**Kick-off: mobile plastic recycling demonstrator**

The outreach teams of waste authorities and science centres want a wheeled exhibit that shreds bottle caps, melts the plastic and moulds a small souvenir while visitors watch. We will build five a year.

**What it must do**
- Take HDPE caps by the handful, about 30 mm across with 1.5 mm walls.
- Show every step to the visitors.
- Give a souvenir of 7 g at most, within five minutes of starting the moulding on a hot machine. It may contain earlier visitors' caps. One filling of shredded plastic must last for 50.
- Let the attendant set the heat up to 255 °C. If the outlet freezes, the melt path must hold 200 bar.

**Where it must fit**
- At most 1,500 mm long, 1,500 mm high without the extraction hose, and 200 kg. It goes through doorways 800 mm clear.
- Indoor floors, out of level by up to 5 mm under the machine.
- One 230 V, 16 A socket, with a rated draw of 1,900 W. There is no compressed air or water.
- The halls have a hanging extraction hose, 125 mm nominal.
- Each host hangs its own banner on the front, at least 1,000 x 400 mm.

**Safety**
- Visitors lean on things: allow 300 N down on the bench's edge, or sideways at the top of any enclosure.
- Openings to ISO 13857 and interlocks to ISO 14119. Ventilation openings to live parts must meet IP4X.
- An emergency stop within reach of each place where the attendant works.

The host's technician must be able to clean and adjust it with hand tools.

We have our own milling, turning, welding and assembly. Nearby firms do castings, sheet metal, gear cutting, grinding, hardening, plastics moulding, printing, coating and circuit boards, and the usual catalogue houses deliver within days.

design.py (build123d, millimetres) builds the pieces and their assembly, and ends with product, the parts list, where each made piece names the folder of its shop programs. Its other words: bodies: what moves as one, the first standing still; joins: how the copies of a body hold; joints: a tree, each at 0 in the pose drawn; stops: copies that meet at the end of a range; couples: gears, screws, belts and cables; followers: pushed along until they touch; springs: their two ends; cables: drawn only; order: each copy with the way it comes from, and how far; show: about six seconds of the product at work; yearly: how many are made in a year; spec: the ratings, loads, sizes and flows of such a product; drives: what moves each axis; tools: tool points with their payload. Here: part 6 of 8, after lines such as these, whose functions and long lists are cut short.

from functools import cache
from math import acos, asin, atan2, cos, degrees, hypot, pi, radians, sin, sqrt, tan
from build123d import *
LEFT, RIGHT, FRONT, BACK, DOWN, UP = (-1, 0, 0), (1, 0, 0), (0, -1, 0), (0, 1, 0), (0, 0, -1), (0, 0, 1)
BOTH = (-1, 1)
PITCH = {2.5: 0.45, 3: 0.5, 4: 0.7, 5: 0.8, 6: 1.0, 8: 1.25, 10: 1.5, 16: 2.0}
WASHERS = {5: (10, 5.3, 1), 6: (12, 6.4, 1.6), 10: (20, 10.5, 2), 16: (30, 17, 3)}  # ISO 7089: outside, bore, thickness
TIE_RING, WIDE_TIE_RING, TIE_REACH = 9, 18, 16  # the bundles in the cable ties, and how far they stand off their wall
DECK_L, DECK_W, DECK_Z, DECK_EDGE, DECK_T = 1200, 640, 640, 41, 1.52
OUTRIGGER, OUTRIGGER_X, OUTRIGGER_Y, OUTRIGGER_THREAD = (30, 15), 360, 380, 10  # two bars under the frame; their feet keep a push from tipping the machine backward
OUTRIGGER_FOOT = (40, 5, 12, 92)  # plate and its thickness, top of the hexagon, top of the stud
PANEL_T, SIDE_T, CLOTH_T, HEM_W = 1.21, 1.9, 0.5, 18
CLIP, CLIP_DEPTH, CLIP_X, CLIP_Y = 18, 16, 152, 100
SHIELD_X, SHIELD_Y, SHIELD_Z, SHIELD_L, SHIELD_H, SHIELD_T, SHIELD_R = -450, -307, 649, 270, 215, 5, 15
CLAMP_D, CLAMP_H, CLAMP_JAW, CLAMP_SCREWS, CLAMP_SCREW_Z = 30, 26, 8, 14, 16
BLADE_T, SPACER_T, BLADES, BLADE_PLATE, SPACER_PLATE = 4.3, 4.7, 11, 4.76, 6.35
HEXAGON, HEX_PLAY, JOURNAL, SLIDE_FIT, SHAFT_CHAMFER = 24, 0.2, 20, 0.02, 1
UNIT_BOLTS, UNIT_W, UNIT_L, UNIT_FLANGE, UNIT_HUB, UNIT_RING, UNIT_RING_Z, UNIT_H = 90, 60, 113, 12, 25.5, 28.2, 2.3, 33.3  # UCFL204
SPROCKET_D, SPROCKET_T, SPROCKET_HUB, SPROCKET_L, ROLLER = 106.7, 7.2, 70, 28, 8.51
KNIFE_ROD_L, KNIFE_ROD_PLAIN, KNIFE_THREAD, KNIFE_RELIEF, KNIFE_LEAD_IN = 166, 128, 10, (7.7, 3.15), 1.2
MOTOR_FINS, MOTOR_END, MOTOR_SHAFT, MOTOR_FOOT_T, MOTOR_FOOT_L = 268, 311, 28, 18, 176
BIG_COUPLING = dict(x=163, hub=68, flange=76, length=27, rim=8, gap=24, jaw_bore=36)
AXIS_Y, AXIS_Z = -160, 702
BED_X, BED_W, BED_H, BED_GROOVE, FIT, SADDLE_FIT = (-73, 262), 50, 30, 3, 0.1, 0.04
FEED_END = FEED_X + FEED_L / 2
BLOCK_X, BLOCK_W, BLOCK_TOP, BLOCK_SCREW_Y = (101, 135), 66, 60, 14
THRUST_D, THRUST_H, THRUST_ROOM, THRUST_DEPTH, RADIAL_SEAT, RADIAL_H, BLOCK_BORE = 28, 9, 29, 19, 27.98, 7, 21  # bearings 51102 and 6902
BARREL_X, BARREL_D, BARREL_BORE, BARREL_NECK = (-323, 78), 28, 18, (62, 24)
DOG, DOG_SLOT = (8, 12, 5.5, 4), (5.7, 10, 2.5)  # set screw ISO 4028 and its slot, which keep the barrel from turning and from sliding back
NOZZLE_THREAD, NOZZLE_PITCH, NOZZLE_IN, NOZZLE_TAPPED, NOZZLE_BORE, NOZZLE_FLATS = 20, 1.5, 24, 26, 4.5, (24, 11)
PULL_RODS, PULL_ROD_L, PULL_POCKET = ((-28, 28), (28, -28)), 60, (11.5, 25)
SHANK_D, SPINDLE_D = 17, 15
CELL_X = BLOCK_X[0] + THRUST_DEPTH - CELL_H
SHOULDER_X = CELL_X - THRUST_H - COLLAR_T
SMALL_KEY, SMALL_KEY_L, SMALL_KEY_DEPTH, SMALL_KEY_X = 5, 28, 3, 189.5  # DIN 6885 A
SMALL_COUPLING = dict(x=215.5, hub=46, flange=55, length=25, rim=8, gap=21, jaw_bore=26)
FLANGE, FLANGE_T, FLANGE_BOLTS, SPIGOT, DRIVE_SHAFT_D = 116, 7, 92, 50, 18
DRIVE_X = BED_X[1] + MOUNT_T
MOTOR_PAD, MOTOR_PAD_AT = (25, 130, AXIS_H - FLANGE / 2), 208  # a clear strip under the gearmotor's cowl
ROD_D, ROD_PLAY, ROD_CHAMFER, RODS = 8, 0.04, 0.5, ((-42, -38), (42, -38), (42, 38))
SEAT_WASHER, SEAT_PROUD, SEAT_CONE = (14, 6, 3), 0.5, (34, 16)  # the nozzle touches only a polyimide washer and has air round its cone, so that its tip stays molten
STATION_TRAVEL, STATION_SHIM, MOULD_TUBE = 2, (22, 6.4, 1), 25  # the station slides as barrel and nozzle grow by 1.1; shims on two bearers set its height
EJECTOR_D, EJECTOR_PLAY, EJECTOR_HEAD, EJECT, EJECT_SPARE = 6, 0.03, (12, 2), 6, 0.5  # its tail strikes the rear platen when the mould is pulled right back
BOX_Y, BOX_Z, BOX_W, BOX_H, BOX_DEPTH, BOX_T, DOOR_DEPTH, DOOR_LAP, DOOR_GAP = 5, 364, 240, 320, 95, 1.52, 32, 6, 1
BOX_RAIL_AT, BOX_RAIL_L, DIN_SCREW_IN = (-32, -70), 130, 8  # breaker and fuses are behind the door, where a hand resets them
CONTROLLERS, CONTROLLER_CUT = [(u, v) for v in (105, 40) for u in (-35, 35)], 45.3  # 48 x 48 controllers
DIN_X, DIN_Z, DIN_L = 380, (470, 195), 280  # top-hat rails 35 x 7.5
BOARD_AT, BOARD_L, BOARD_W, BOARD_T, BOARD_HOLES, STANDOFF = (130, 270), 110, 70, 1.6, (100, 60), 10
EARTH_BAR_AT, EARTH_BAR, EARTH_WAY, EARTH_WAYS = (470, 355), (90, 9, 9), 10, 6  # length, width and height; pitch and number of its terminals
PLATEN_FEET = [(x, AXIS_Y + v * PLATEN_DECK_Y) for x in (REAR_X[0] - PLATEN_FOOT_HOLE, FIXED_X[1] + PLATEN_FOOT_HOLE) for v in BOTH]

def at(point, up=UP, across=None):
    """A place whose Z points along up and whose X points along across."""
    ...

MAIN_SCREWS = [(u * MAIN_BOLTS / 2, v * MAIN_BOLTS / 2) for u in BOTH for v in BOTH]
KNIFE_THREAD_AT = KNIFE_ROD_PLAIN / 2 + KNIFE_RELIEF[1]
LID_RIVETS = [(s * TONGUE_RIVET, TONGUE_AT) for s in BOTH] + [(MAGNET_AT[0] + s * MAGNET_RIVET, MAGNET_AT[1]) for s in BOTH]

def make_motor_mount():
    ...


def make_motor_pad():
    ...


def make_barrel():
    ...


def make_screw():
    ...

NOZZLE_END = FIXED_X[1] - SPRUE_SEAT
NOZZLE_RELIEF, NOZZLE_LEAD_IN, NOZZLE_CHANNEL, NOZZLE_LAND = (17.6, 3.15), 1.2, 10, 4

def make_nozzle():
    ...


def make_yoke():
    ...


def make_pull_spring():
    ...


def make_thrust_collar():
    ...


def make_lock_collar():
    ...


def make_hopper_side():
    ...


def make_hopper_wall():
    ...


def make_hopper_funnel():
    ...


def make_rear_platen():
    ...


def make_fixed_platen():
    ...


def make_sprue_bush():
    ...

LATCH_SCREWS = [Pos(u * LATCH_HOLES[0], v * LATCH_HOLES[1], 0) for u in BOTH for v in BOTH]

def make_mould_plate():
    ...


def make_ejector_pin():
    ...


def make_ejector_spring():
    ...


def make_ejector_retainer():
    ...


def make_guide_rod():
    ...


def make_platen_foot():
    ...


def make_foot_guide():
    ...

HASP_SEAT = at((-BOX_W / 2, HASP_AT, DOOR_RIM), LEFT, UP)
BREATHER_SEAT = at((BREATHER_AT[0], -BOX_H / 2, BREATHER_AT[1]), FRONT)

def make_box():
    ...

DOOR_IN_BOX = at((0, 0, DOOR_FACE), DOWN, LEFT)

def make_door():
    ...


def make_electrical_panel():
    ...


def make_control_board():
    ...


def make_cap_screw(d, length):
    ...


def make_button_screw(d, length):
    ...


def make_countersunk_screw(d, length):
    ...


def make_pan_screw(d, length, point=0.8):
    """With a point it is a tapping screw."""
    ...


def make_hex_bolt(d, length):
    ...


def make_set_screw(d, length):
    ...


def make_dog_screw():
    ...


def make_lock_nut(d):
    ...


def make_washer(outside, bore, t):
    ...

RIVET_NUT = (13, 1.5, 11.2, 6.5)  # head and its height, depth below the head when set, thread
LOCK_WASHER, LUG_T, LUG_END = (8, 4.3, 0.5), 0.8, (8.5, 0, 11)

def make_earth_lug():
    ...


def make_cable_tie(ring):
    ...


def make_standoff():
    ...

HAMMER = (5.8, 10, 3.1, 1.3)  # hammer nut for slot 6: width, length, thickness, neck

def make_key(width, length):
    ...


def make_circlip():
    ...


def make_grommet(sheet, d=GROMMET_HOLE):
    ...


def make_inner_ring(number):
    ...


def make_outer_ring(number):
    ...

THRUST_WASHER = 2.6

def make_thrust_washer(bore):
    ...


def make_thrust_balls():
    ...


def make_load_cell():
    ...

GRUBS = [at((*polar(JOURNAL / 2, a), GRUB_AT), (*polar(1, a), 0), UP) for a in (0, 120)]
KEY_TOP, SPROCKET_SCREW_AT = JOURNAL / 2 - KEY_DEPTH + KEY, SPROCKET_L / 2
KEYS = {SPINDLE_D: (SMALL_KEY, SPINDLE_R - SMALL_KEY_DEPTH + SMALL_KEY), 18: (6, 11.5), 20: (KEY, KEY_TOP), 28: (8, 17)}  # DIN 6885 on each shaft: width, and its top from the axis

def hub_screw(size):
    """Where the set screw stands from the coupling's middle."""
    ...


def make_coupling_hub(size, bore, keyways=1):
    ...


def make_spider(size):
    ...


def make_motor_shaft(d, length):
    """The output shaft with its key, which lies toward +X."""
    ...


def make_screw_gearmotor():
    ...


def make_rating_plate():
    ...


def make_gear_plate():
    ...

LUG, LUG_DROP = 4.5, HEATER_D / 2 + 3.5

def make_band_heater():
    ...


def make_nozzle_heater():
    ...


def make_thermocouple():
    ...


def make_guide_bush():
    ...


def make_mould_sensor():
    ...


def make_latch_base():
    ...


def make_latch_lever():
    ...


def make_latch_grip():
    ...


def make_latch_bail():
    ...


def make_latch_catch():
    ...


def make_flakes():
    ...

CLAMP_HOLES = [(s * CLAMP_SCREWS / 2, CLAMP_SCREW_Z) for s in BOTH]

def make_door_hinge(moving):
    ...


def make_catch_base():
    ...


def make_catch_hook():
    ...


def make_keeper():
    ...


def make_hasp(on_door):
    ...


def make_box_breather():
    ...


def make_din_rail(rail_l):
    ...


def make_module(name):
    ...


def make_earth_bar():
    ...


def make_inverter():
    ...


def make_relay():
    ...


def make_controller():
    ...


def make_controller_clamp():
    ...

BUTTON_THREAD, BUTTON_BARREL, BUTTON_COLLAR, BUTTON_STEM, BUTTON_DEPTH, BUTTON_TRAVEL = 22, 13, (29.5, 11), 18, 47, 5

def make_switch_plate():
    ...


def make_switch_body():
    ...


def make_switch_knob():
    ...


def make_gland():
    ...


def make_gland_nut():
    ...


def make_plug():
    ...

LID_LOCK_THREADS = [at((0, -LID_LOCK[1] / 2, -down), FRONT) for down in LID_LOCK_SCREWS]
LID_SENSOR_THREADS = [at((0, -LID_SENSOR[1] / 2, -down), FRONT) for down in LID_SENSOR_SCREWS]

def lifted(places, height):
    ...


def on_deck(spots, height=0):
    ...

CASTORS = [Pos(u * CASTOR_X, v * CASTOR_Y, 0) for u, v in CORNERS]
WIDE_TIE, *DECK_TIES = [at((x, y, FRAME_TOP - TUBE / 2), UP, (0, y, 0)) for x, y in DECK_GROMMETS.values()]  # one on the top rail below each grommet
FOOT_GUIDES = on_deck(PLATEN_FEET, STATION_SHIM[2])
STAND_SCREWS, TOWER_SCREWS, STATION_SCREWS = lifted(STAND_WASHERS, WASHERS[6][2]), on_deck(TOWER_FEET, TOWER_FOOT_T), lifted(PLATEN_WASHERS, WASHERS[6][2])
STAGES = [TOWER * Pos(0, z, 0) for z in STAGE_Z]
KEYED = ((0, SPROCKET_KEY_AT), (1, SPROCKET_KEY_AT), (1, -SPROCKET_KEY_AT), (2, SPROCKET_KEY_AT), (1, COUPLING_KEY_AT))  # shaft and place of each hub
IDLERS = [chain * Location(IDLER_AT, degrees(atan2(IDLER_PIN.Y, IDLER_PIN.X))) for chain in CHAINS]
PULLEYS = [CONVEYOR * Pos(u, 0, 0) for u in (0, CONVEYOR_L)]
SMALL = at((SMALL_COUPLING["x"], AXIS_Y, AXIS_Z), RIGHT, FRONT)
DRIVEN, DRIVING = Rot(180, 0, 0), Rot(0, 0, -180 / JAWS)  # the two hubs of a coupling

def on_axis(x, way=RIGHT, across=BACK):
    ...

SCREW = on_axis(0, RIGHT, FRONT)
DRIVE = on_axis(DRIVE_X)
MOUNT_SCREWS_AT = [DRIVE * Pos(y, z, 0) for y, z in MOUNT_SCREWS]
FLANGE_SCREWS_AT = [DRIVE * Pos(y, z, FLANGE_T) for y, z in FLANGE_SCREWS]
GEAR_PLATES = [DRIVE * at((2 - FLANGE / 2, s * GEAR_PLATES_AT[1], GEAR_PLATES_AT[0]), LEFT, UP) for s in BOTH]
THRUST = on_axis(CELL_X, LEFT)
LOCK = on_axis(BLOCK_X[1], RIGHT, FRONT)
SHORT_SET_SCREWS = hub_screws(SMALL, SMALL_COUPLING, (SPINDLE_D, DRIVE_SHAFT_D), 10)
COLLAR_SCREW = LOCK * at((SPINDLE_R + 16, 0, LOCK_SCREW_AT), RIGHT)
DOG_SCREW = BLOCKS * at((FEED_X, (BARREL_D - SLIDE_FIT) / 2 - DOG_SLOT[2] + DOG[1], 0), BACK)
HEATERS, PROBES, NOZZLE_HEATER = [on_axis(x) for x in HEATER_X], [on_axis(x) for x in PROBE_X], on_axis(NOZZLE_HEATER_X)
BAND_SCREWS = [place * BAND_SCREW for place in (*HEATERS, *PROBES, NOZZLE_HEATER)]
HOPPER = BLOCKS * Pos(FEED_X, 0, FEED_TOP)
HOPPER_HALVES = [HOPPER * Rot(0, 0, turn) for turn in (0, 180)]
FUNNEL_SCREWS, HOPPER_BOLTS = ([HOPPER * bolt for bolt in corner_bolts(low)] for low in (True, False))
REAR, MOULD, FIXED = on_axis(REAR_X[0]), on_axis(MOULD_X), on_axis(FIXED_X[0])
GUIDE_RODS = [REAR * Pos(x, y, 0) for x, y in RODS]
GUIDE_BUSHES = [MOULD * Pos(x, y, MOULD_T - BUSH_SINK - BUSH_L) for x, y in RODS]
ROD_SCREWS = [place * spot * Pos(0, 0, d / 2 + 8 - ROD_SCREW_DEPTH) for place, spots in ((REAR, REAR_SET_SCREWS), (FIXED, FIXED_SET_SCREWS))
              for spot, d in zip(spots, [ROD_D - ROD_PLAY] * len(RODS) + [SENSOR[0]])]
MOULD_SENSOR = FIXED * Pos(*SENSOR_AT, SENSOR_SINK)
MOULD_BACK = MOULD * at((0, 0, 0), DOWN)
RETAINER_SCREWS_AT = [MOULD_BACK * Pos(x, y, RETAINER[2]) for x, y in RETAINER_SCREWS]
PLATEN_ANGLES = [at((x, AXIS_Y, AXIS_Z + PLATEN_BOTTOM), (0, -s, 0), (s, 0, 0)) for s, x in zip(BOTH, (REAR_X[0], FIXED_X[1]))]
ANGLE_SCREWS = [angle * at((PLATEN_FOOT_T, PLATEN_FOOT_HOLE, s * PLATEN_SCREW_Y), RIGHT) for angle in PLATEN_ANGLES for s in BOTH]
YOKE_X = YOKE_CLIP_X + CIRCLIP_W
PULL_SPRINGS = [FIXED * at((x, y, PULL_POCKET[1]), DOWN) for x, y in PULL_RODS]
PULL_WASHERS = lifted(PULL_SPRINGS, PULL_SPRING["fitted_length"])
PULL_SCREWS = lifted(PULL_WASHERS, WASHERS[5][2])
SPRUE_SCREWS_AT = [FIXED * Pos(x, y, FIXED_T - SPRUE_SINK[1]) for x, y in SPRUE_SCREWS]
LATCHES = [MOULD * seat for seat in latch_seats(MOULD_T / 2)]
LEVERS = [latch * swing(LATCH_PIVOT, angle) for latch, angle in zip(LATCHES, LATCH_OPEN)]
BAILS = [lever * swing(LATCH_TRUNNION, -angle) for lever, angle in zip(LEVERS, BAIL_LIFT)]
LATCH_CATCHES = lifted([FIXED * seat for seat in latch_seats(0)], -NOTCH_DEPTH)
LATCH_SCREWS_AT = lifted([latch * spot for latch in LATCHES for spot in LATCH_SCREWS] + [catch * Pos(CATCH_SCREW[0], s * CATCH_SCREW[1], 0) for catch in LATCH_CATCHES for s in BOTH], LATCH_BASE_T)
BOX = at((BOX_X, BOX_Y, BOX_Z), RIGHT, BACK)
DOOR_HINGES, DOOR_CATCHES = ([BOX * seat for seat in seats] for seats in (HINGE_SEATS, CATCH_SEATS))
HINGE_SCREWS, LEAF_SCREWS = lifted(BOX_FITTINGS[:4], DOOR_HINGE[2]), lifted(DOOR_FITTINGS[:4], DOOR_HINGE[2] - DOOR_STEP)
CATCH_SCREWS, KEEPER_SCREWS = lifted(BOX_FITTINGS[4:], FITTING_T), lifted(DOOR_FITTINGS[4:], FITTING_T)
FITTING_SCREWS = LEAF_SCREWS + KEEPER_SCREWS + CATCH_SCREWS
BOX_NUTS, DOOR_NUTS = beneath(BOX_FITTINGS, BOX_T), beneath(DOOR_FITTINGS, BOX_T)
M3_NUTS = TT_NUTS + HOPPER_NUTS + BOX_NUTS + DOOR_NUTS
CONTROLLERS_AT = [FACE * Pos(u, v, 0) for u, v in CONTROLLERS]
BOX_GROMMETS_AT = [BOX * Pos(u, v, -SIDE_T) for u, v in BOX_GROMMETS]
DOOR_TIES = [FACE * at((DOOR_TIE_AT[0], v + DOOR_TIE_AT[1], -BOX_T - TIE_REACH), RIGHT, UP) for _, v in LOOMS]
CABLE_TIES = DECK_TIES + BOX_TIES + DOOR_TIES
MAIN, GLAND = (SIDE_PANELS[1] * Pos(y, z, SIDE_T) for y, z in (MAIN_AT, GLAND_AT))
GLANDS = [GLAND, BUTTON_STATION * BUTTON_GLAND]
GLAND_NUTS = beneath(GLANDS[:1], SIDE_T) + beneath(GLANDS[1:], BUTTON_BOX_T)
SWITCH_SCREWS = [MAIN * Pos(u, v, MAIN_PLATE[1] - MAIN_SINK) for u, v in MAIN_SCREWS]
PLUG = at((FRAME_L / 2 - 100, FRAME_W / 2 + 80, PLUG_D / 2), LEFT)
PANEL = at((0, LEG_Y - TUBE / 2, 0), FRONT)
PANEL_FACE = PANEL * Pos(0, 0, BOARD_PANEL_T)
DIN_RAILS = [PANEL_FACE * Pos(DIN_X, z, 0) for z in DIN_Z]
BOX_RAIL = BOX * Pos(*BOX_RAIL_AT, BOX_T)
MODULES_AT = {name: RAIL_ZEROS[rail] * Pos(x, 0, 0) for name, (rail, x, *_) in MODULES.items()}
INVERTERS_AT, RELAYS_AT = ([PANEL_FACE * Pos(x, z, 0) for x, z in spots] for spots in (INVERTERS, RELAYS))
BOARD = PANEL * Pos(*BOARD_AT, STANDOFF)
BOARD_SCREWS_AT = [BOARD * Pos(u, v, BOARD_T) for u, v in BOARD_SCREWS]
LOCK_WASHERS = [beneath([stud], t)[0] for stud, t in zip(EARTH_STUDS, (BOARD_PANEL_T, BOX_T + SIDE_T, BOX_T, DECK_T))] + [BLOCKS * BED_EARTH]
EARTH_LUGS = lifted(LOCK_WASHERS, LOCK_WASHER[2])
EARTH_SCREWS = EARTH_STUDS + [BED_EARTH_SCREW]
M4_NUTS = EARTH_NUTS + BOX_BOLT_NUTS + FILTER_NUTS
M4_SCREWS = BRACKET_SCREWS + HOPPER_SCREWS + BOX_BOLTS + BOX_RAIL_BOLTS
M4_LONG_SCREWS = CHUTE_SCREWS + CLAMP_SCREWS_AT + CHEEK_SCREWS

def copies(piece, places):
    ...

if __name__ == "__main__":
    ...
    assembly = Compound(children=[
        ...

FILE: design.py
        on_axis(BED_X[1]) * make_motor_mount(),  # Motor mount-1
        *copies(make_countersunk_screw(8, 25), MOUNT_SCREWS_AT),  # Mount screw
        on_axis(0) * make_barrel(),  # Barrel-1
        *copies(make_circlip(), [on_axis(FEED_END), on_axis(YOKE_X, LEFT)]),  # Circlip
        DOG_SCREW * make_dog_screw(),  # Dog screw-1
        SCREW * make_screw(),  # Screw-1
        on_axis(0) * make_nozzle(),  # Nozzle-1
        on_axis(SHOULDER_X) * make_thrust_collar(),  # Thrust collar-1
        on_axis(CELL_X) * make_load_cell(),  # Load cell-1
        THRUST * make_thrust_washer(SPINDLE_D + 1),  # Thrust housing washer-1
        THRUST * Pos(0, 0, THRUST_H / 2) * make_thrust_balls(),  # Thrust balls-1
        THRUST * Pos(0, 0, THRUST_H - THRUST_WASHER) * make_thrust_washer(SPINDLE_D),  # Thrust shaft washer-1
        on_axis(BLOCK_X[1] - RADIAL_H) * make_outer_ring(6902),  # Screw bearing-1
        on_axis(BLOCK_X[1] - RADIAL_H) * make_inner_ring(6902),  # Screw bearing ring-1
        LOCK * make_lock_collar(),  # Lock collar-1
        COLLAR_SCREW * make_set_screw(6, 16),  # Collar screw-1
        SCREW * at((SPINDLE_D / 2 - SMALL_KEY_DEPTH, 0, SMALL_KEY_X), RIGHT, UP) * make_key(SMALL_KEY, SMALL_KEY_L),  # Screw key-1
        SMALL * DRIVEN * make_coupling_hub(SMALL_COUPLING, SPINDLE_D),  # Screw hub-1
        SMALL * DRIVING * make_coupling_hub(SMALL_COUPLING, DRIVE_SHAFT_D),  # Screw motor hub-1
        SMALL * make_spider(SMALL_COUPLING),  # Screw spider-1
        *copies(make_set_screw(6, 10), SHORT_SET_SCREWS),  # Short set screw
        DRIVE * make_screw_gearmotor(),  # Screw gearmotor-1
        DRIVE * make_rating_plate(),  # Rating plate-1
        *copies(make_gear_plate(), GEAR_PLATES),  # Gear plate
        Pos(DRIVE_X + MOTOR_PAD_AT, AXIS_Y - MOTOR_PAD[1] / 2, DECK_Z) * make_motor_pad(),  # Motor pad-1
        DRIVE * Rot(0, 0, 180) * DRIVING * make_motor_shaft(DRIVE_SHAFT_D, DRIVE_X - SMALL_COUPLING["x"] - SMALL_COUPLING["gap"] / 2),  # Screw motor shaft-1
        *copies(make_hex_bolt(8, 16), FLANGE_SCREWS_AT),  # Flange bolt
        *copies(make_band_heater(), HEATERS),  # Band heater
        NOZZLE_HEATER * make_nozzle_heater(),  # Nozzle heater-1
        *copies(make_thermocouple(), PROBES),  # Thermocouple
        *copies(make_cap_screw(3, 10), BAND_SCREWS),  # Band screw
        *copies(make_hopper_wall(), HOPPER_HALVES),  # Hopper wall
        *copies(make_hopper_side(), HOPPER_HALVES),  # Hopper side
        *copies(make_pan_screw(3, 10, 0), HOPPER_BOLTS),  # Hopper bolt
        HOPPER * make_hopper_funnel(),  # Hopper funnel-1
        *copies(make_pan_screw(2.9, 9.5), FUNNEL_SCREWS),  # Funnel screw
        HOPPER * make_flakes(),  # Flakes-1

        REAR * make_rear_platen(),  # Rear platen-1
        FIXED * make_fixed_platen(),  # Fixed platen-1
        FIXED * make_sprue_bush(),  # Sprue bush-1
        *copies(make_cap_screw(4, 20), SPRUE_SCREWS_AT),  # Sprue bush screw
        on_axis(NOZZLE_END, LEFT) * make_washer(*SEAT_WASHER),  # Nozzle seat-1
        on_axis(YOKE_X) * make_yoke(),  # Yoke-1
        *copies(make_pull_spring(), PULL_SPRINGS),  # Pull spring
        *copies(make_washer(*WASHERS[5]), PULL_WASHERS),  # Washer M5
        *copies(make_cap_screw(5, PULL_ROD_L), PULL_SCREWS),  # Pull screw
        MOULD * make_mould_plate(),  # Mould plate-1
        MOULD * make_ejector_pin(),  # Ejector pin-1
        MOULD * Pos(0, 0, EJECTOR_HEAD[1]) * make_ejector_spring(),  # Ejector spring-1
        MOULD_BACK * make_ejector_retainer(),  # Ejector retainer-1
        *copies(make_countersunk_screw(3, 10), RETAINER_SCREWS_AT),  # Retainer screw
        MOULD_SENSOR * make_mould_sensor(),  # Mould sensor-1
        *copies(make_guide_rod(), GUIDE_RODS),  # Guide rod
        *copies(make_guide_bush(), GUIDE_BUSHES),  # Guide bush
        *copies(make_set_screw(5, 8), ROD_SCREWS),  # Rod screw
        *copies(make_platen_foot(), PLATEN_ANGLES),  # Platen foot
        *copies(make_cap_screw(6, 12), ANGLE_SCREWS),  # Foot screw
        *copies(make_washer(*STATION_SHIM), on_deck(PLATEN_FEET)),  # Station shim
        *copies(make_foot_guide(), FOOT_GUIDES),  # Foot guide
        *copies(make_cap_screw(6, 25), STATION_SCREWS),  # Station screw
        *copies(make_latch_base(), LATCHES),  # Latch base
        *copies(make_latch_lever(), LEVERS),  # Latch lever
        *copies(make_latch_grip(), LEVERS),  # Latch grip
        *copies(make_latch_bail(), BAILS),  # Latch bail
        *copies(make_latch_catch(), LATCH_CATCHES),  # Latch catch
        *copies(make_button_screw(4, 8), LATCH_SCREWS_AT),  # Latch screw

        BOX * make_box(),  # Box-1
        BOX * DOOR_IN_BOX * make_door(),  # Door-1
        *copies(make_door_hinge(False), DOOR_HINGES),  # Door hinge
        *copies(make_door_hinge(True), DOOR_HINGES),  # Door hinge leaf
        *copies(make_catch_base(), DOOR_CATCHES),  # Door catch
        *copies(make_catch_hook(), DOOR_CATCHES),  # Door catch hook
        *copies(make_keeper(), DOOR_CATCHES),  # Keeper
        BOX * HASP_SEAT * make_hasp(True),  # Hasp-1
        BOX * HASP_SEAT * make_hasp(False),  # Hasp eye-1
        BOX * BREATHER_SEAT * make_box_breather(),  # Box breather-1
        *copies(make_pan_screw(3, 10, 0), HINGE_SCREWS),  # Hinge screw
        *copies(make_pan_screw(3, 8, 0), FITTING_SCREWS),  # Fitting screw
        *copies(make_grommet(BOX_T + SIDE_T), BOX_GROMMETS_AT),  # Box grommet
        *copies(make_cable_tie(TIE_RING), CABLE_TIES),  # Cable tie
        WIDE_TIE * make_cable_tie(WIDE_TIE_RING),  # Long cable tie-1
        *copies(make_controller(), CONTROLLERS_AT[:-1]),  # Temperature controller
        CONTROLLERS_AT[-1] * make_controller(),  # Overheat cut-out-1
        *copies(make_controller_clamp(), lifted(CONTROLLERS_AT, -BOX_T)),  # Controller clamp
        MAIN * make_switch_body(),  # Main switch-1
        MAIN * make_switch_plate(),  # Main switch plate-1
        MAIN * make_switch_knob(),  # Main switch knob-1
        *copies(make_button_screw(4, 12), SWITCH_SCREWS),  # Main switch screw
        *copies(make_gland(), GLANDS),  # Gland
        *copies(make_gland_nut(), GLAND_NUTS),  # Gland nut
        PLUG * make_plug(),  # Mains plug-1
        PANEL * make_electrical_panel(),  # Electrical panel-1
        *copies(make_din_rail(DIN_L), DIN_RAILS),  # DIN rail
        BOX_RAIL * make_din_rail(BOX_RAIL_L),  # Short DIN rail-1
        MODULES_AT["Breaker"] * make_module("Breaker"),  # Breaker-1
        MODULES_AT["Contactor"] * make_module("Contactor"),  # Contactor-1
        MODULES_AT["Safety relay"] * make_module("Safety relay"),  # Safety relay-1
        MODULES_AT["Lid relay"] * make_module("Lid relay"),  # Lid relay-1
        MODULES_AT["Pressure limiter"] * make_module("Pressure limiter"),  # Pressure limiter-1
        MODULES_AT["Supply 24 V"] * make_module("Supply 24 V"),  # Supply 24 V-1
        MODULES_AT["Supply 5 V"] * make_module("Supply 5 V"),  # Supply 5 V-1
        MODULES_AT["Terminal block"] * make_module("Terminal block"),  # Terminal block-1
        MODULES_AT["Heater fuses"] * make_module("Heater fuses"),  # Heater fuses-1
        MODULES_AT["Heater terminals"] * make_module("Heater terminals"),  # Heater terminals-1
        MODULES_AT["Control fuses"] * make_module("Control fuses"),  # Control fuses-1
        PANEL_FACE * Pos(*EARTH_BAR_AT, 0) * make_earth_bar(),  # Earth bar-1
        INVERTERS_AT[0] * make_inverter(),  # Shredder inverter-1
        INVERTERS_AT[1] * make_inverter(),  # Screw inverter-1
        *copies(make_relay(), RELAYS_AT),  # Heater relay
        *copies(make_standoff(), lifted(BOARD_SCREWS_AT, -BOARD_T - STANDOFF)),  # Standoff
        BOARD * make_control_board(),  # Control board-1
        *copies(make_pan_screw(3, 6, 0), BOARD_SCREWS_AT),  # Board screw
        *copies(make_cap_screw(4, 10), M4_SCREWS),  # Screw M4
        *copies(make_cap_screw(4, 16), M4_LONG_SCREWS),  # Long screw M4
        *copies(make_button_screw(4, 12), EARTH_SCREWS),  # Earth screw
        *copies(make_washer(*LOCK_WASHER), LOCK_WASHERS),  # Earth lock washer
        *copies(make_earth_lug(), EARTH_LUGS),  # Earth lug
        *copies(make_lock_nut(4), M4_NUTS),  # Nut M4
    ])


# ======================================================================== Product
def xyz(v):
    return [round(c, 3) for c in Vector(v)]


def point(place, local=(0, 0, 0)):
    return xyz((place * Pos(*local)).position)


def way(place, local=UP):
    return xyz((place * Pos(*local)).position - place.position)


def some(name, numbers):
    return [f"{name}-{k}" for k in numbers]


def every(name, places):
    return some(name, range(1, len(places) + 1))


def among(name, places, chosen):
    """The copies of a name that stand at the chosen places."""
    return [f"{name}-{k}" for k, place in enumerate(places, 1) if any(place is other for other in chosen)]


def made(material, finish, **more):
    return {"material": material, "finish": finish, **more}


def bought(name, material, finish, grams, **more):
    return {"bought": name, "material": material, "finish": finish, "grams": grams, **more}


def standard(name, finish="zinc steel"):
    return {"bought": name, "finish": finish}


def thread(male, d, start, end, pitch=None):
    return {"male": male, "d": d, "pitch": pitch or PITCH[d], "from": xyz(start), "to": xyz(end)}


def hub(size, bore, name, finish, grams, keyways="keyway"):
    z = hub_screw(size)
    return bought(f"jaw coupling hub {name}, steel, bore {bore} with {keyways}", "steel", finish, grams, threads=[thread(False, 6, (size["hub"] / 2, 0, z), (KEYS[bore][1], 0, z))])


STEEL, SHEET, ALLOY, ALLOY_SHEET, TOOL_STEEL, BRIGHT = "mild steel S235", "steel DC01", "aluminium 6061-T6", "aluminium 5052-H32", "tool steel O1", "free-cutting steel 11SMnPb30"
BLACK, WHITE, GREEN, IVORY, ANODISED = "#1d1d1f paint", "#f2eef0 paint", "#5aa520 fabric", "#d9cfc4 paint", "anodised aluminium"
MADE = {
    **{name: made(STEEL, BLACK) for name in ("Leg", "Top rail", "Bottom rail", "Top cross rail", "Bottom cross rail", "Bearer", "Mould bearer", "Castor pad", "Stand foot", "Stand leg", "Stand rail", "Stand end",
                                              "Anchor post", "Rail sleeve", "Post sleeve", "Outrigger")},
    "Deck": made(SHEET, WHITE),
    **{name: made(ALLOY_SHEET, BLACK) for name in ("Floor", "Long panel", "Left panel", "Right panel")},
    "Banner": made("fabric", GREEN), "Banner hem": made("fabric", GREEN),
    **{name: made("aluminium 6063-T6", ANODISED) for name in ("Guard post", "Long rail", "Short rail", "Guard bracket")},
    **{name: made("PC", "clear") for name in ("Long pane", "End pane", "Lower pane", "Upper pane", "Roof pane", "Shield", "Window", "Cheek", "Boot", "Left skirt", "Right skirt", "Motor pad", "Lid")},
    **{name: made("acrylic", "clear") for name in ("Chute base", "Chute side", "Chute end", "Chute back", "Chute brow", "Baffle", "Hopper wall")},
    **{name: made(STEEL, "dark steel") for name in ("Left plate", "Right plate", "Tower foot", "Cross bar", "Roof rest")},
    **{name: made(BRIGHT, "bright steel") for name in ("Tie bar", "Rotor sleeve", "Centring ring", "Foot guide")},
    **{name: made("alloy steel 42CrMo4", "bright steel") for name in ("Cutter shaft", "Drive shaft", "Thrust collar", "Nip bar")},
    "Screw": made("alloy steel 42CrMo4", "chrome"),
    "Knife rod": made("alloy steel 42CrMo4", "ground steel", threads=[thread(True, KNIFE_THREAD, (0, 0, s * KNIFE_ROD_L / 2), (0, 0, s * KNIFE_THREAD_AT)) for s in BOTH]),
    **{name: made(TOOL_STEEL, "ground steel") for name in ("Coarse cutter", "Fine cutter", "Short knife", "Long knife")},
    "Cutter spacer": made(STEEL, "ground steel"),
    **{name: made("stainless steel 304", "stainless steel") for name in ("Back wall", "Sieve", "Heat plate", "Yoke", "Hood skin", "Hood spacer")},
    **{name: made(ALLOY, "aluminium") for name in ("Pulley", "Inner spacer", "Outer spacer", "Cheek tie")},
    "Bed": made(ALLOY, "#2e2c2c paint"),
    **{name: made(STEEL, "blackened steel") for name in ("Bearing block", "Feed block", "Motor mount", "Rear platen", "Fixed platen", "Platen foot")},
    "Lock collar": made(BRIGHT, "blackened steel"),
    "Barrel": made("alloy steel 42CrMo4", "bright steel", threads=[thread(False, NOZZLE_THREAD, (0, 0, BARREL_X[0]), (0, 0, BARREL_X[0] + NOZZLE_TAPPED), NOZZLE_PITCH)]),

    "Nozzle": made("brass C360", "brass", threads=[thread(True, NOZZLE_THREAD, (0, 0, BARREL_X[0] + NOZZLE_IN), (0, 0, BARREL_X[0] + NOZZLE_RELIEF[1]), NOZZLE_PITCH)]),
    "Hopper side": made(ALLOY_SHEET, "aluminium"),
    "Sprue bush": made("steel C45", "bright steel"), "Mould plate": made("aluminium 7075-T6", "aluminium"), "Guide rod": made("hardened shaft steel", "chrome"),
    "Ejector pin": made("steel C45", "bright steel"), "Ejector retainer": made(STEEL, "blackened steel"),
    "Box": made(ALLOY_SHEET, IVORY), "Door": made(ALLOY_SHEET, IVORY),
    "Electrical panel": made("galvanised steel DX51D", "zinc steel"),
    "Idler slide": made(STEEL, "blackened steel"), "Left idler post": made(BRIGHT, "blackened steel"), "Right idler post": made(BRIGHT, "blackened steel"),
    "Nozzle hood": made("stainless steel 304", "stainless steel"), "Hood pane": made("PC", "clear"),
    "Bucket": made("PETG", "clear"), "Hopper funnel": made("PA12", "#f4f2f8 plastic"), "Ejector spring": made("stainless steel 304", "stainless steel"),
    "Pull spring": made("spring steel", "blackened spring steel"), "Control board": made("FR4", "green plastic"),
}

CASTOR = "levelling castor, size 60, plate 73 x 73, 250 kg"
UCFL = "two-bolt flange bearing unit FL204, bore 20, with tapped inner ring"
IDLER_NAME = "idler sprocket 08B-1, 15 teeth, with sealed ball bearing, bore 16.2, static rating 4.75 kN"
SHREDDER_MOTOR = "helical gear motor, foot-mounted, 3 x 230 V 0.75 kW, 30:1, 58 rpm, shaft 28"
SCREW_MOTOR = "helical gear motor, flange-mounted, 3 x 230 V 0.2 kW, 30:1, 58 rpm, shaft 18"
TT_MOTOR_NAME = "yellow plastic gear motor, TT type, 1:220, 6 V 1 W, double shaft"
THRUST_BEARING = "single-direction thrust ball bearing 15 x 28 x 9, type 51102"
LATCH = "pull-action latch clamp with U-bolt, 1.6 kN"
LID_HINGE_NAME, DOOR_HINGE_NAME, CATCH = "acrylic hinge 24 x 32, to be cemented", "enclosure hinge 40 x 44, zinc die-cast", "enclosure draw catch 18 x 42, stainless"
GLASS_CLAMP, CORD, BINDER_NAME = "round glass clamp 30, for 5 mm, stainless", "pendant cord switch 50 x 21, 2 A, single-pole", "binder clip 19 mm"
CONTROLLER_NAME = "temperature controller 48 x 48, 230 V 3 W, type K input, SSR output and alarm contact, with finger-safe terminal cover IP20"
STOP_NAME, RESET_NAME = "emergency stop button 22 mm, 40 mm head, twist release, 2 NC", "push button for a 22 mm hole, momentary, raised, 2 NO"
SELECTOR_NAME, BUTTON_BOX_NAME = "selector for a 22 mm hole, three positions, spring return from reverse, 2 NO and a middle NC that is closed only at off", "push-button enclosure 140 x 68 x 53, three holes 22, IP65"
LID_LOCK_NAME = "guard-locking safety switch 30 x 30 x 100, spring-locked, solenoid 24 V 4 W, two contacts that close when it is shut and locked"
MAIN_NAME = "rotary cam switch 16 A, 2 positions 0-1, 2-pole, plate 48 x 48"
BAND = [thread(False, 3, (1, -LUG_DROP, 0), (LUG, -LUG_DROP, 0))]
BUTTON = [thread(True, BUTTON_THREAD, (0, 0, -BUTTON_BARREL), (0, 0, 0), 1.5)]
BOUGHT = {
    "Castor plate": bought(CASTOR, "steel", "zinc steel", 190), "Castor body": bought(CASTOR, "aluminium", "#e9e4d8 paint", 330), "Castor wheel": bought(CASTOR, "nylon", "#d8d8d4 plastic", 50),
    "Castor adjuster": bought(CASTOR, "nylon", "#a8141e plastic", 20), "Castor foot": bought(CASTOR, "rubber on a steel spindle", "black rubber", 110),
    "Outrigger foot": bought("levelling foot M10 x 80, plate 40, hexagon 17, steel", "steel", "zinc steel", 110,
                             threads=[thread(True, OUTRIGGER_THREAD, (0, 0, OUTRIGGER_FOOT[3]), (0, 0, OUTRIGGER_FOOT[2]))]),
    "Castor bolt": standard("ISO4017 M6x12"), "Base screw": standard("ISO4762 M6x20"), "Washer M6": standard("ISO7089 M6"),
    "Rivet nut": bought("blind rivet nut M6, flat head, sheet 0.5-3, steel", "zinc steel", "zinc steel", 4.28, set=True,
                        threads=[thread(False, 6, (0, 0, RIVET_NUT[3] - RIVET_NUT[2]), (0, 0, -RIVET_NUT[2]))]),
    "Banner screw": standard("TAPPING 4.2x13", "blackened steel"), "Side screw": standard("TAPPING 4.2x13", "blackened steel"), "Sheet screw": standard("TAPPING 4.2x13"),
    "Vent filter": bought("fan filter 120 x 120, stainless wire mesh with 0.5 openings in an aluminium frame", "aluminium", "aluminium", 36), "Filter screw": standard("ISO7380 M4x12", "blackened steel"),
    "Deck grommet": bought("rubber grommet for a 25 mm hole, 25 x 19, 1.5 mm panel", "rubber", "black rubber", 3, flexible=True),
    "Box grommet": bought("rubber grommet for a 25 mm hole, 25 x 19, 3.5 mm panel", "rubber", "black rubber", 3.5, flexible=True),
    "Post cap": bought("end cap for profile 25 x 25", "PA6", "#c9c6c6 plastic", 1.5), "Rail screw": standard("ISO7380 M5x16"),
    "Hammer nut": bought("hammer nut for profile 20, slot 6, M4, steel", "mild steel", "zinc steel", 1.2, threads=[thread(False, 4, (0, 0, HAMMER[3]), (0, 0, -HAMMER[2]))]),
    "Pane clip": bought("panel clip for slot 6, with M4 nut", "PA6", "white plastic", 6, threads=[thread(False, 4, (0, 0, CLIP_DEPTH / 2), (0, 0, -CLIP_DEPTH / 2))]),
    "Pane screw": standard("ISO7380 M4x12", "brass"),
    "Plate screw": standard("ISO7380 M4x8", "stainless steel"), "Lead grommet": bought("silicone grommet for a 14 mm hole, 14 x 10, 1.5 mm panel", "silicone", "#c9c6c6 silicone", 1, flexible=True),
    "Hood screw": standard("ISO7380 M4x8", "stainless steel"), "Hood pane screw": standard("ISO7045 M3x8"), "Hood skin screw": standard("ISO7045 M3x8"),
    "Glass clamp": bought(GLASS_CLAMP, "stainless steel", "stainless steel", 55, threads=[thread(False, 4, (x, SHIELD_T / 2, z), (x, SHIELD_T / 2 + CLAMP_JAW, z)) for x, z in CLAMP_HOLES]),
    "Glass clamp jaw": bought(GLASS_CLAMP, "stainless steel", "stainless steel", 22),
    "Cord switch": bought(CORD, "PC", "#f4ece4 plastic", 10), "Cord switch rocker": bought(CORD, "PC", "#f4ece4 plastic", 1),
    "Binder clip": bought(BINDER_NAME, "spring steel", "#2878d0 paint", 2, flexible=True), "Binder clip handle": bought(BINDER_NAME, "spring steel", "chrome", 0.4),
    "Duct": bought("flexible fume duct 125, PVC-coated fabric on a wire helix", "PVC", "#6c6e75 plastic", 450),
    "Duct tie": bought("cable tie 450 mm with a twist-in clip for slot 6", "PA6", "#55575c plastic", 3, flexible=True),

    "Tower foot bolt": standard("ISO4017 M8x20"), "Tie bolt": standard("ISO4017 M6x35"), "Roof rest bolt": standard("ISO4017 M6x20"), "Nut M8": standard("ISO7040 M8"),
    "Nut M10": standard("ISO7040 M10"), "Washer M10": standard("ISO7089 M10"), "Rotor shim": bought("shim ring 20 x 28 x 1, steel, DIN 988", "steel", "bright steel", 2.37),
    "Flange unit": bought(UCFL, "cast iron", "#23262a paint", 388),
    "Flange unit ring": bought(UCFL, "bearing steel 100Cr6", "bright steel", 72, threads=[thread(False, 6, point(grub, (0, 0, (UNIT_RING - JOURNAL) / 2)), point(grub)) for grub in GRUBS]),
    "Grub screw": standard("ISO4026 M6x6", "blackened steel"), "Flange unit screw": standard("ISO4762 M10x25"),
    "Key": bought("parallel key DIN6885 A 6 x 6 x 32, steel C45", "steel C45", "bright steel", 8.6),
    "Sprocket": bought("sprocket 08B-1, 25 teeth, bore 20, two keyways 6", "steel C45", "steel", 950, threads=[thread(False, 6, (SPROCKET_HUB / 2, 0, SPROCKET_SCREW_AT), (KEY_TOP, 0, SPROCKET_SCREW_AT))]),
    "Long set screw": standard("ISO4026 M6x16", "blackened steel"), "Short set screw": standard("ISO4026 M6x10", "blackened steel"),
    "Chain": bought("roller chain 08B-1, simplex, 48 pitches, with connecting link", "steel", "blackened steel", 428),
    "Idler": bought(IDLER_NAME, "steel C45", "blackened steel", 135), "Idler ring": bought(IDLER_NAME, "bearing steel 100Cr6", "bright steel", 35),
    "Idler bolt": standard("ISO4017 M16x40", "blackened steel"), "Washer M16": standard("ISO7089 M16", "blackened steel"),
    "Left slide screw": standard("ISO4762 M10x60", "blackened steel"), "Right slide screw": standard("ISO4762 M10x70", "blackened steel"),
    "Eye bolt": bought("eye bolt M6 x 13, ring 28 outside, steel", "forged steel C15E", "zinc steel", 22, threads=[thread(True, 6, (0, 0, -13), (0, 0, 0))]),
    "Anchor eye": bought("eye bolt M6 x 36, ring 28 outside, steel", "forged steel C15E", "zinc steel", 27, threads=[thread(True, 6, (0, 0, -36), (0, 0, 0))]),
    "Nut M6": standard("ISO7040 M6"),
    "Stay hook": bought("C-hook 4.5 x 45, steel", "steel", "zinc steel", 10),
    "Stay rope": bought("wire rope 3 mm, made up with two loops and four clips DIN 741", "steel", "zinc steel", 60),
    "Turnbuckle": bought("turnbuckle M6, hook and eye, with lock nuts", "steel", "zinc steel", 110),
    "Chute screw": standard("ISO7045 M2.5x12"),
    "Lid hinge": bought(LID_HINGE_NAME, "acrylic", "#eceaf0 plastic", 1.2), "Lid hinge leaf": bought(LID_HINGE_NAME, "acrylic", "#eceaf0 plastic", 1),
    "Lid switch": bought(LID_LOCK_NAME, "PA6", "#b8b8bc plastic", 190, threads=[thread(False, 4, point(seat), point(seat, (0, 0, -12))) for seat in LID_LOCK_THREADS]),
    "Lid switch bolt": bought(LID_LOCK_NAME, "stainless steel", "stainless steel", 1.5), "Lid switch screw": standard("ISO7380 M4x16", "stainless steel"),
    "Lid tongue": bought("tongue for the guard-locking switch, stainless", "stainless steel", "stainless steel", 16),
    "Lid sensor": bought("coded magnetic safety switch 25 x 13 x 25, 24 V, two reed contacts, on to 4 mm and off from 14", "PA6", "#b8b8bc plastic", 15,
                         threads=[thread(False, 3, point(seat), point(seat, (0, 0, -8))) for seat in LID_SENSOR_THREADS]),
    "Lid magnet": bought("coded magnet 28 x 11 x 8 in a flanged case", "PA6", "#b8b8bc plastic", 5), "Lid sensor screw": standard("ISO7045 M3x12", "stainless steel"),
    "Lid rivet": standard("RIVET 3x7", "aluminium"),

    "Pulley bearing": standard("BEARING 6800", "bright steel"), "Pulley bearing ring": standard("BEARING 6800", "bright steel"),
    "Belt": bought("elastic endless conveyor belt 58 x 765 x 1, polyurethane", "TPU", "#0a8f6c plastic", 55),
    "Conveyor gearbox": bought(TT_MOTOR_NAME, "abs", "#f0d828 plastic", 11), "Conveyor motor": bought(TT_MOTOR_NAME, "zinc steel", "zinc steel", 17),
    "Conveyor motor shaft": bought(TT_MOTOR_NAME, "nylon", "white plastic", 1),
    "Conveyor motor screw": standard("ISO7045 M3x30"), "Nut M3": standard("ISO10511 M3"),

    "Shredder gearmotor": bought(SHREDDER_MOTOR, "aluminium and steel", "#8a8b80 paint", 17500), "Shredder motor shaft": bought(SHREDDER_MOTOR, "steel C45", "bright steel", 450),
    "Sight glass": bought(SHREDDER_MOTOR, "PC", "#e6dccb plastic", 8), "Breather": bought(SHREDDER_MOTOR, "PA6", "#efe2cc plastic", 5), "Drain plug": bought(SHREDDER_MOTOR, "steel", "blackened steel", 3),
    "Motor stud": standard("ROD M8x85"), "Motor shim": bought("laminated shim 8.4 x 20 x 2, layers of 0.05, steel", "steel", "bright steel", 4),
    "Shredder hub": hub(BIG_COUPLING, JOURNAL, "76 mm, 190 N m", "brass", 930, "two keyways"), "Shredder motor hub": hub(BIG_COUPLING, MOTOR_SHAFT, "76 mm, 190 N m", "brass", 860),
    "Shredder spider": bought("jaw coupling spider 76 mm, 92 Shore A", "TPU", "#e8cf1e plastic", 35),

    "Bed screw": standard("ISO4762 M6x40", "blackened steel"), "Block screw": standard("ISO4762 M8x30", "blackened steel"), "Feed block screw": standard("ISO4762 M6x20", "blackened steel"),
    "Dowel": bought("hardened dowel pin 8 m6 x 20, steel, ISO 8734", "hardened steel, 60 HRC", "ground steel", 7.89), "Collar screw": standard("ISO4026 M6x16"),
    "Load cell": bought("washer load cell 17 x 28 x 6, 5 kN, safe to 7.5 kN, strain-gauge bridge", "stainless steel", "stainless steel", 18),
    "Grease nipple": bought("cone-head grease nipple M6 x 1, straight, brass", "brass", "brass", 3.1, threads=[thread(True, 6, (0, 0, -5.5), (0, 0, 0))]),
    "Mount screw": standard("ISO10642 M8x25", "blackened steel"), "Flange bolt": standard("ISO4017 M8x16"),
    "Dog screw": bought("set screw with dog point, ISO 4028, M8 x 12, steel", "steel", "blackened steel", 3.3, threads=[thread(True, DOG[0], (0, 0, DOG[3] - DOG[1]), (0, 0, 0))]),
    "Circlip": bought("shaft circlip DIN 471 28 x 1.5, groove 26.6 x 1.6", "spring steel", "blackened spring steel", 2.7, flexible=True),
    "Thrust housing washer": bought(THRUST_BEARING, "bearing steel 100Cr6", "ground steel", 8.9), "Thrust balls": bought(THRUST_BEARING, "bearing steel 100Cr6", "bright steel", 6),
    "Thrust shaft washer": bought(THRUST_BEARING, "bearing steel 100Cr6", "ground steel", 9.1),
    "Screw bearing": standard("BEARING 6902", "bright steel"), "Screw bearing ring": standard("BEARING 6902", "bright steel"),
    "Screw key": bought("parallel key DIN6885 A 5 x 5 x 28, steel C45", "steel C45", "bright steel", 5.3),
    "Screw hub": hub(SMALL_COUPLING, SPINDLE_D, "55 mm, 60 N m", "#6f6258 paint", 420), "Screw motor hub": hub(SMALL_COUPLING, DRIVE_SHAFT_D, "55 mm, 60 N m", "#6f6258 paint", 390),
    "Screw spider": bought("jaw coupling spider 55 mm, 92 Shore A", "TPU", "#e8b81e plastic", 16),
    "Screw gearmotor": bought(SCREW_MOTOR, "aluminium and steel", "#8e9190 paint", 5400), "Screw motor shaft": bought(SCREW_MOTOR, "steel C45", "bright steel", 150),
    "Rating plate": bought(SCREW_MOTOR, "aluminium", "aluminium", 4), "Gear plate": bought(SCREW_MOTOR, "aluminium", "aluminium", 0.7),
    "Band heater": bought("mica band heater 28 x 36, 230 V 150 W, with earth lead", "stainless steel", "#6b5f5a paint", 60, threads=BAND),
    "Nozzle heater": bought("mica band heater 28 x 19, 230 V 80 W, with earthed terminal cover", "stainless steel", "#2b2826 paint", 55, threads=BAND),
    "Thermocouple": bought("clamp-ring thermocouple type K, duplex, for 28 mm", "stainless steel", "stainless steel", 7, threads=BAND),
    "Band screw": standard("ISO4762 M3x10", "stainless steel"),
    "Hopper bolt": standard("ISO7045 M3x10"), "Funnel screw": standard("TAPPING 2.9x9.5"),
    "Flakes": bought("shredded HDPE flakes, one charge", "HDPE", "#f4f2f8 plastic", 200, prop=True),

    "Sprue bush screw": standard("ISO4762 M4x20", "blackened steel"), "Rod screw": standard("ISO4026 M5x8", "blackened steel"), "Foot screw": standard("ISO4762 M6x12"),
    "Nozzle seat": bought("nozzle insulating washer 6 x 14 x 3, polyimide, to 290 C", "polyimide", "#7a4a1c plastic", 0.54),
    "Pull screw": standard("ISO4762 M5x60", "blackened steel"), "Washer M5": standard("ISO7089 M5"), "Station screw": standard("ISO4762 M6x25"),
    "Station shim": bought("shim ring 6.4 x 22 x 1, brass, from a set of 0.1 to 2", "brass", "brass", 2.9),
    "Guide bush": bought("linear ball bush 8 x 15 x 45, long, 431 N", "bearing steel 100Cr6", "ground steel", 31), "Retainer screw": standard("ISO10642 M3x10", "blackened steel"),
    "Mould sensor": bought("inductive proximity switch 8 x 30, smooth barrel, flush, 1.5 mm on all metals, 5-30 V, NPN NO, to 120 C", "stainless steel", "stainless steel", 8),
    "Latch base": bought(LATCH, "steel", "zinc steel", 14), "Latch lever": bought(LATCH, "steel", "zinc steel", 7), "Latch grip": bought(LATCH, "PVC", "#d8283c plastic", 6),
    "Latch bail": bought(LATCH, "steel", "zinc steel", 10), "Latch catch": bought("catch plate for the pull-action latch clamp, 1.6 kN", "steel", "zinc steel", 16),
    "Latch screw": standard("ISO7380 M4x8"),

    "Door hinge": bought(DOOR_HINGE_NAME, "zinc", "chrome", 25), "Door hinge leaf": bought(DOOR_HINGE_NAME, "zinc", "chrome", 16),
    "Door catch": bought(CATCH, "stainless steel", "stainless steel", 5), "Door catch hook": bought(CATCH, "stainless steel", "stainless steel", 8),
    "Keeper": bought("keeper for the enclosure draw catch, stainless", "stainless steel", "stainless steel", 3),
    "Hasp": bought("padlock hasp 64 long for an enclosure, stainless", "stainless steel", "stainless steel", 9), "Hasp eye": bought("eye for the padlock hasp, stainless", "stainless steel", "stainless steel", 6),
    "Box breather": bought("push-in breather plug for a 16 mm hole", "TPE", "#d9d4cc plastic", 3, flexible=True),
    "Hinge screw": standard("ISO7045 M3x10"), "Fitting screw": standard("ISO7045 M3x8"),
    "Temperature controller": bought(CONTROLLER_NAME, "ABS", "black plastic", 140), "Controller clamp": bought("panel clamp for a 48 x 48 controller", "PA6", "white plastic", 5),
    "Overheat cut-out": bought("safety temperature limiter 48 x 48, thermal cut-out with manual reset, 230 V 3 W, three type K inputs, with finger-safe terminal cover IP20", "ABS", "black plastic", 140),
    "Emergency stop": bought(STOP_NAME, "PA6", "yellow plastic", 14, threads=BUTTON), "Emergency stop head": bought(STOP_NAME, "PA6", "red plastic", 14),
    "Emergency stop contacts": bought(STOP_NAME, "PA6", "grey plastic", 28),
    "Reset button": bought(RESET_NAME, "PA6", "black plastic", 12, threads=BUTTON), "Reset button head": bought(RESET_NAME, "PA6", "blue plastic", 2),
    "Reset button contacts": bought(RESET_NAME, "PA6", "grey plastic", 28),
    "Shredder switch": bought(SELECTOR_NAME, "PA6", "black plastic", 12, threads=BUTTON), "Shredder switch head": bought(SELECTOR_NAME, "PA6", "black plastic", 4),
    "Shredder switch contacts": bought(SELECTOR_NAME, "PA6", "grey plastic", 39),
    "Button box": bought(BUTTON_BOX_NAME, "PC", "grey plastic", 68), "Button box cover": bought(BUTTON_BOX_NAME, "PC", "grey plastic", 42), "Button box screw": standard("ISO7380 M4x8"),
    "Button nut": bought("fixing ring M22 x 1.5", "PA6", "grey plastic", 2, threads=[thread(False, BUTTON_THREAD, (0, 0, 0), (0, 0, 6), 1.5)]),
    "Main switch": bought(MAIN_NAME, "PA6", "black plastic", 54, threads=[thread(False, 4, (u, v, -SIDE_T), (u, v, -SIDE_T - 12)) for u, v in MAIN_SCREWS]),
    "Main switch plate": bought(MAIN_NAME, "ABS", "yellow plastic", 9), "Main switch knob": bought(MAIN_NAME, "PA6", "red plastic", 8), "Main switch screw": standard("ISO7380 M4x12"),
    "Cable tie": bought("cable tie 3.6 x 100 on a self-adhesive mount 20 x 20", "PA6", "white plastic", 1.5),
    "Long cable tie": bought("cable tie 3.6 x 140 on a self-adhesive mount 20 x 20", "PA6", "white plastic", 1.5),
    "Gland": standard("GLAND M16", "grey plastic"),
    "Gland nut": bought("locknut M16 x 1.5 for a cable gland", "PA6", "grey plastic", 2, threads=[thread(False, 16, (0, 0, 0), (0, 0, 5), 1.5)]),
    "Mains plug": bought("moulded mains plug CEE 7/7, 16 A 250 V, on its cord", "PVC", "black plastic", 60),
    "DIN rail": bought("top-hat rail EN 60715, 35 x 7.5 x 280", "steel", "zinc steel", 95), "Short DIN rail": bought("top-hat rail EN 60715, 35 x 7.5 x 130", "steel", "zinc steel", 44),
    "Breaker": bought("residual-current circuit breaker with overload protection, 2-pole, 230 V C16, 30 mA, type F", "PA6", "white plastic", 200),
    "Contactor": bought("contactor, 3-pole, 18 A, coil 24 V DC, with mirror contact", "PA6", "grey plastic", 400),
    "Safety relay": bought("two-channel safety relay with manual reset, instant contacts and contacts delayed by 0.5 s, 24 V 2 W", "PA6", "yellow plastic", 180),
    "Lid relay": bought("two-channel safety relay for guard locking, automatic reset, unlocks 5 s after the stop, 24 V 2 W", "PA6", "yellow plastic", 180),
    "Pressure limiter": bought("DIN-rail load cell amplifier with two limit relays, 24 V 2 W", "PA6", "grey plastic", 140),
    "Supply 24 V": bought("DIN-rail power supply, 230 V to 24 V 1.7 A", "PA6", "blue plastic", 260),
    "Supply 5 V": bought("DIN-rail power supply, 230 V to 5 V 2 A", "PA6", "blue plastic", 150),
    "Terminal block": bought("DIN-rail distribution block for live, neutral and earth, 24 A", "PA6", "grey plastic", 150),
    "Heater fuses": bought("DIN-rail fuse holder, 2-pole, with two fuses 10 x 38, 4 A", "PA6", "white plastic", 130),
    "Control fuses": bought("DIN-rail fuse holder, 2-pole, with two fuses 10 x 38, 2 A", "PA6", "white plastic", 130),
    "Heater terminals": bought("DIN-rail terminal blocks for four heaters: live, neutral and earth, with a bridge between the two front bands, 24 A", "PA6", "grey plastic", 150),
    "Shredder inverter": bought("frequency inverter, 230 V single-phase in, 0.75 kW 4.2 A, RS-485, safe torque off", "ABS on an aluminium heat sink", "#3a3c40 plastic", 900),
    "Screw inverter": bought("frequency inverter, 230 V single-phase in, 0.4 kW 2.5 A, RS-485, safe torque off", "ABS on an aluminium heat sink", "#3a3c40 plastic", 800),
    "Heater relay": bought("solid-state relay, 230 V 10 A, input 3-32 V DC", "PA6 on an aluminium base", "black plastic", 100),
    "Standoff": standard("STANDOFF M3x10"), "Board screw": standard("ISO7045 M3x6"),
    "Earth bar": bought("earth terminal bar 9 x 9 x 90, six ways, brass", "brass", "brass", 45), "Earth screw": standard("ISO7380 M4x12"),
    "Earth lock washer": bought("serrated lock washer 4.3 x 8, pressed flat", "spring steel", "zinc steel", 0.14), "Earth lug": bought("crimp ring lug for M4, angled, tinned copper", "copper", "tin", 1.2),
    "Screw M4": standard("ISO4762 M4x10"), "Long screw M4": standard("ISO4762 M4x16"), "Nut M4": standard("ISO10511 M4"),
}


# ---- What moves
def stacked(name, count, stage):
    return some(name, range(stage * count + 1, (stage + 1) * count + 1))


def keys(hubs):
    return some("Key", [k + side * len(KEYED) for k in hubs for side in (0, 1)])


def rotor(stage):
    """What turns with the top (0), middle (1) or bottom (2) shaft."""
    cutters = stacked("Fine cutter", BLADES, stage - 1) if stage else stacked("Coarse cutter", BLADES, 0)
    ends, wheels = (stage + 1, stage + 4), ((1,), (2, 3), (4,))[stage]
    return [("Cutter shaft-1", "Drive shaft-1", "Cutter shaft-2")[stage], *cutters, *stacked("Cutter spacer", BLADES - 1, stage), *some("Rotor sleeve", ends), *some("Rotor shim", ends),
            *some("Flange unit ring", ends), *some("Grub screw", [2 * k - j for k in ends for j in (0, 1)]), *some("Sprocket", wheels), *keys(wheels), *some("Long set screw", wheels)]


def earthing(k):
    """The earth stud of the electrical panel (1), the box (2), its door (3) or the deck (4)."""
    return [f"{name}-{k}" for name in ("Earth screw", "Earth lock washer", "Earth lug", "Nut M4")]


SIDES, PAIR, BUTTONS = ("front", "rear", "top"), (1, 2), ("Emergency stop", "Reset button", "Shredder switch")
INSTRUMENTS = every("Temperature controller", CONTROLLERS[:-1]) + ["Overheat cut-out-1"]
CASTOR_NUMBERS = range(1, len(CASTORS) + 1)
BODIES = {
    "frame": [],
    "middle rotor": rotor(1) + [*keys([len(KEYED)]), "Shredder hub-1", "Shredder spider-1", "Shredder motor hub-1", "Shredder motor shaft-1", *some("Long set screw", (5, 6))],
    "top rotor": rotor(0), "bottom rotor": rotor(2), "upper idler": ["Idler-1"], "lower idler": ["Idler-2"],
    "head pulley": ["Pulley-1", "Conveyor motor shaft-1", *some("Pulley bearing ring", (1, 3))],
    "tail pulley": ["Pulley-2", *some("Pulley bearing ring", (2, 4))],
    "screw": ["Screw-1", "Thrust collar-1", "Thrust shaft washer-1", "Thrust balls-1", "Screw bearing ring-1", "Lock collar-1", "Screw key-1", "Screw hub-1", "Screw spider-1",
              "Screw motor hub-1", "Screw motor shaft-1", *some("Short set screw", PAIR), "Collar screw-1"],
    "station": ["Fixed platen-1", "Rear platen-1", "Sprue bush-1", *some("Sprue bush screw", PAIR), "Nozzle seat-1", "Mould sensor-1", *every("Guide rod", RODS), *every("Rod screw", ROD_SCREWS),
                *some("Platen foot", PAIR), *every("Foot screw", ANGLE_SCREWS), *every("Latch catch", LATCHES), *every("Latch screw", LATCH_SCREWS_AT)[-2 * len(LATCHES):]],
    "mould": ["Mould plate-1", *every("Guide bush", RODS), *every("Latch base", LATCHES), *some("Latch screw", range(1, len(LATCHES) * len(LATCH_SCREWS) + 1)),
              "Ejector spring-1", "Ejector retainer-1", *some("Retainer screw", PAIR)],
    "ejector": ["Ejector pin-1"],
    **{f"{side} lever": [f"Latch lever-{k}", f"Latch grip-{k}"] for k, side in enumerate(SIDES, 1)},
    **{f"{side} bail": [f"Latch bail-{k}"] for k, side in enumerate(SIDES, 1)},
    "lid": ["Lid-1", "Lid tongue-1", "Lid magnet-1", *every("Lid rivet", LID_RIVETS), *some("Lid hinge leaf", PAIR)], "lid bolt": ["Lid switch bolt-1"],
    "door": ["Door-1", *some("Door hinge leaf", PAIR), *some("Keeper", PAIR), "Hasp-1", *among("Fitting screw", FITTING_SCREWS, LEAF_SCREWS + KEEPER_SCREWS), *among("Nut M3", M3_NUTS, DOOR_NUTS),
             *INSTRUMENTS, *every("Controller clamp", CONTROLLERS), *among("Cable tie", CABLE_TIES, DOOR_TIES), *earthing(3)],
    **{name.lower(): [f"{name} head-1"] for name in BUTTONS},
    "side stop": ["Emergency stop head-2"], "switch stop": ["Emergency stop head-3"], "main switch": ["Main switch knob-1"], "rocker": ["Cord switch rocker-1"],
    **{f"catch {k}": [f"Door catch hook-{k}"] for k in PAIR},
    **{f"castor {k}": [f"Castor body-{k}", f"Castor adjuster-{k}"] for k in CASTOR_NUMBERS},
    **{f"foot {k}": [f"Castor foot-{k}"] for k in CASTOR_NUMBERS},
    **{f"wheel {k}": [f"Castor wheel-{k}"] for k in CASTOR_NUMBERS},
}


def hinge(name, on, moves, place, local=(0, 0, 0), axis=UP, **more):
    return {"name": name, "type": "hinge", "on": on, "moves": moves, "at": point(place, local), "axis": way(place, axis), **more}


def slide(name, on, moves, place, axis, **more):
    return {"name": name, "type": "slide", "on": on, "moves": moves, "at": point(place), "axis": way(place, axis), **more}


BAIL_CLEAR = 50
LID_SWING = 180  # it folds forward until the leaves of its hinges meet
JOINTS = [
    hinge("shredder", "frame", "middle rotor", STAGES[1], axis=DOWN),
    hinge("top rotor", "frame", "top rotor", STAGES[0], axis=DOWN),
    hinge("bottom rotor", "frame", "bottom rotor", STAGES[2], axis=DOWN),
    hinge("upper idler", "frame", "upper idler", IDLERS[0], axis=DOWN),
    hinge("lower idler", "frame", "lower idler", IDLERS[1]),
    hinge("conveyor", "frame", "head pulley", PULLEYS[0]),
    hinge("tail pulley", "frame", "tail pulley", PULLEYS[1]),
    hinge("screw", "frame", "screw", SCREW),
    slide("station", "frame", "station", FIXED, DOWN, range=[0, STATION_TRAVEL]),
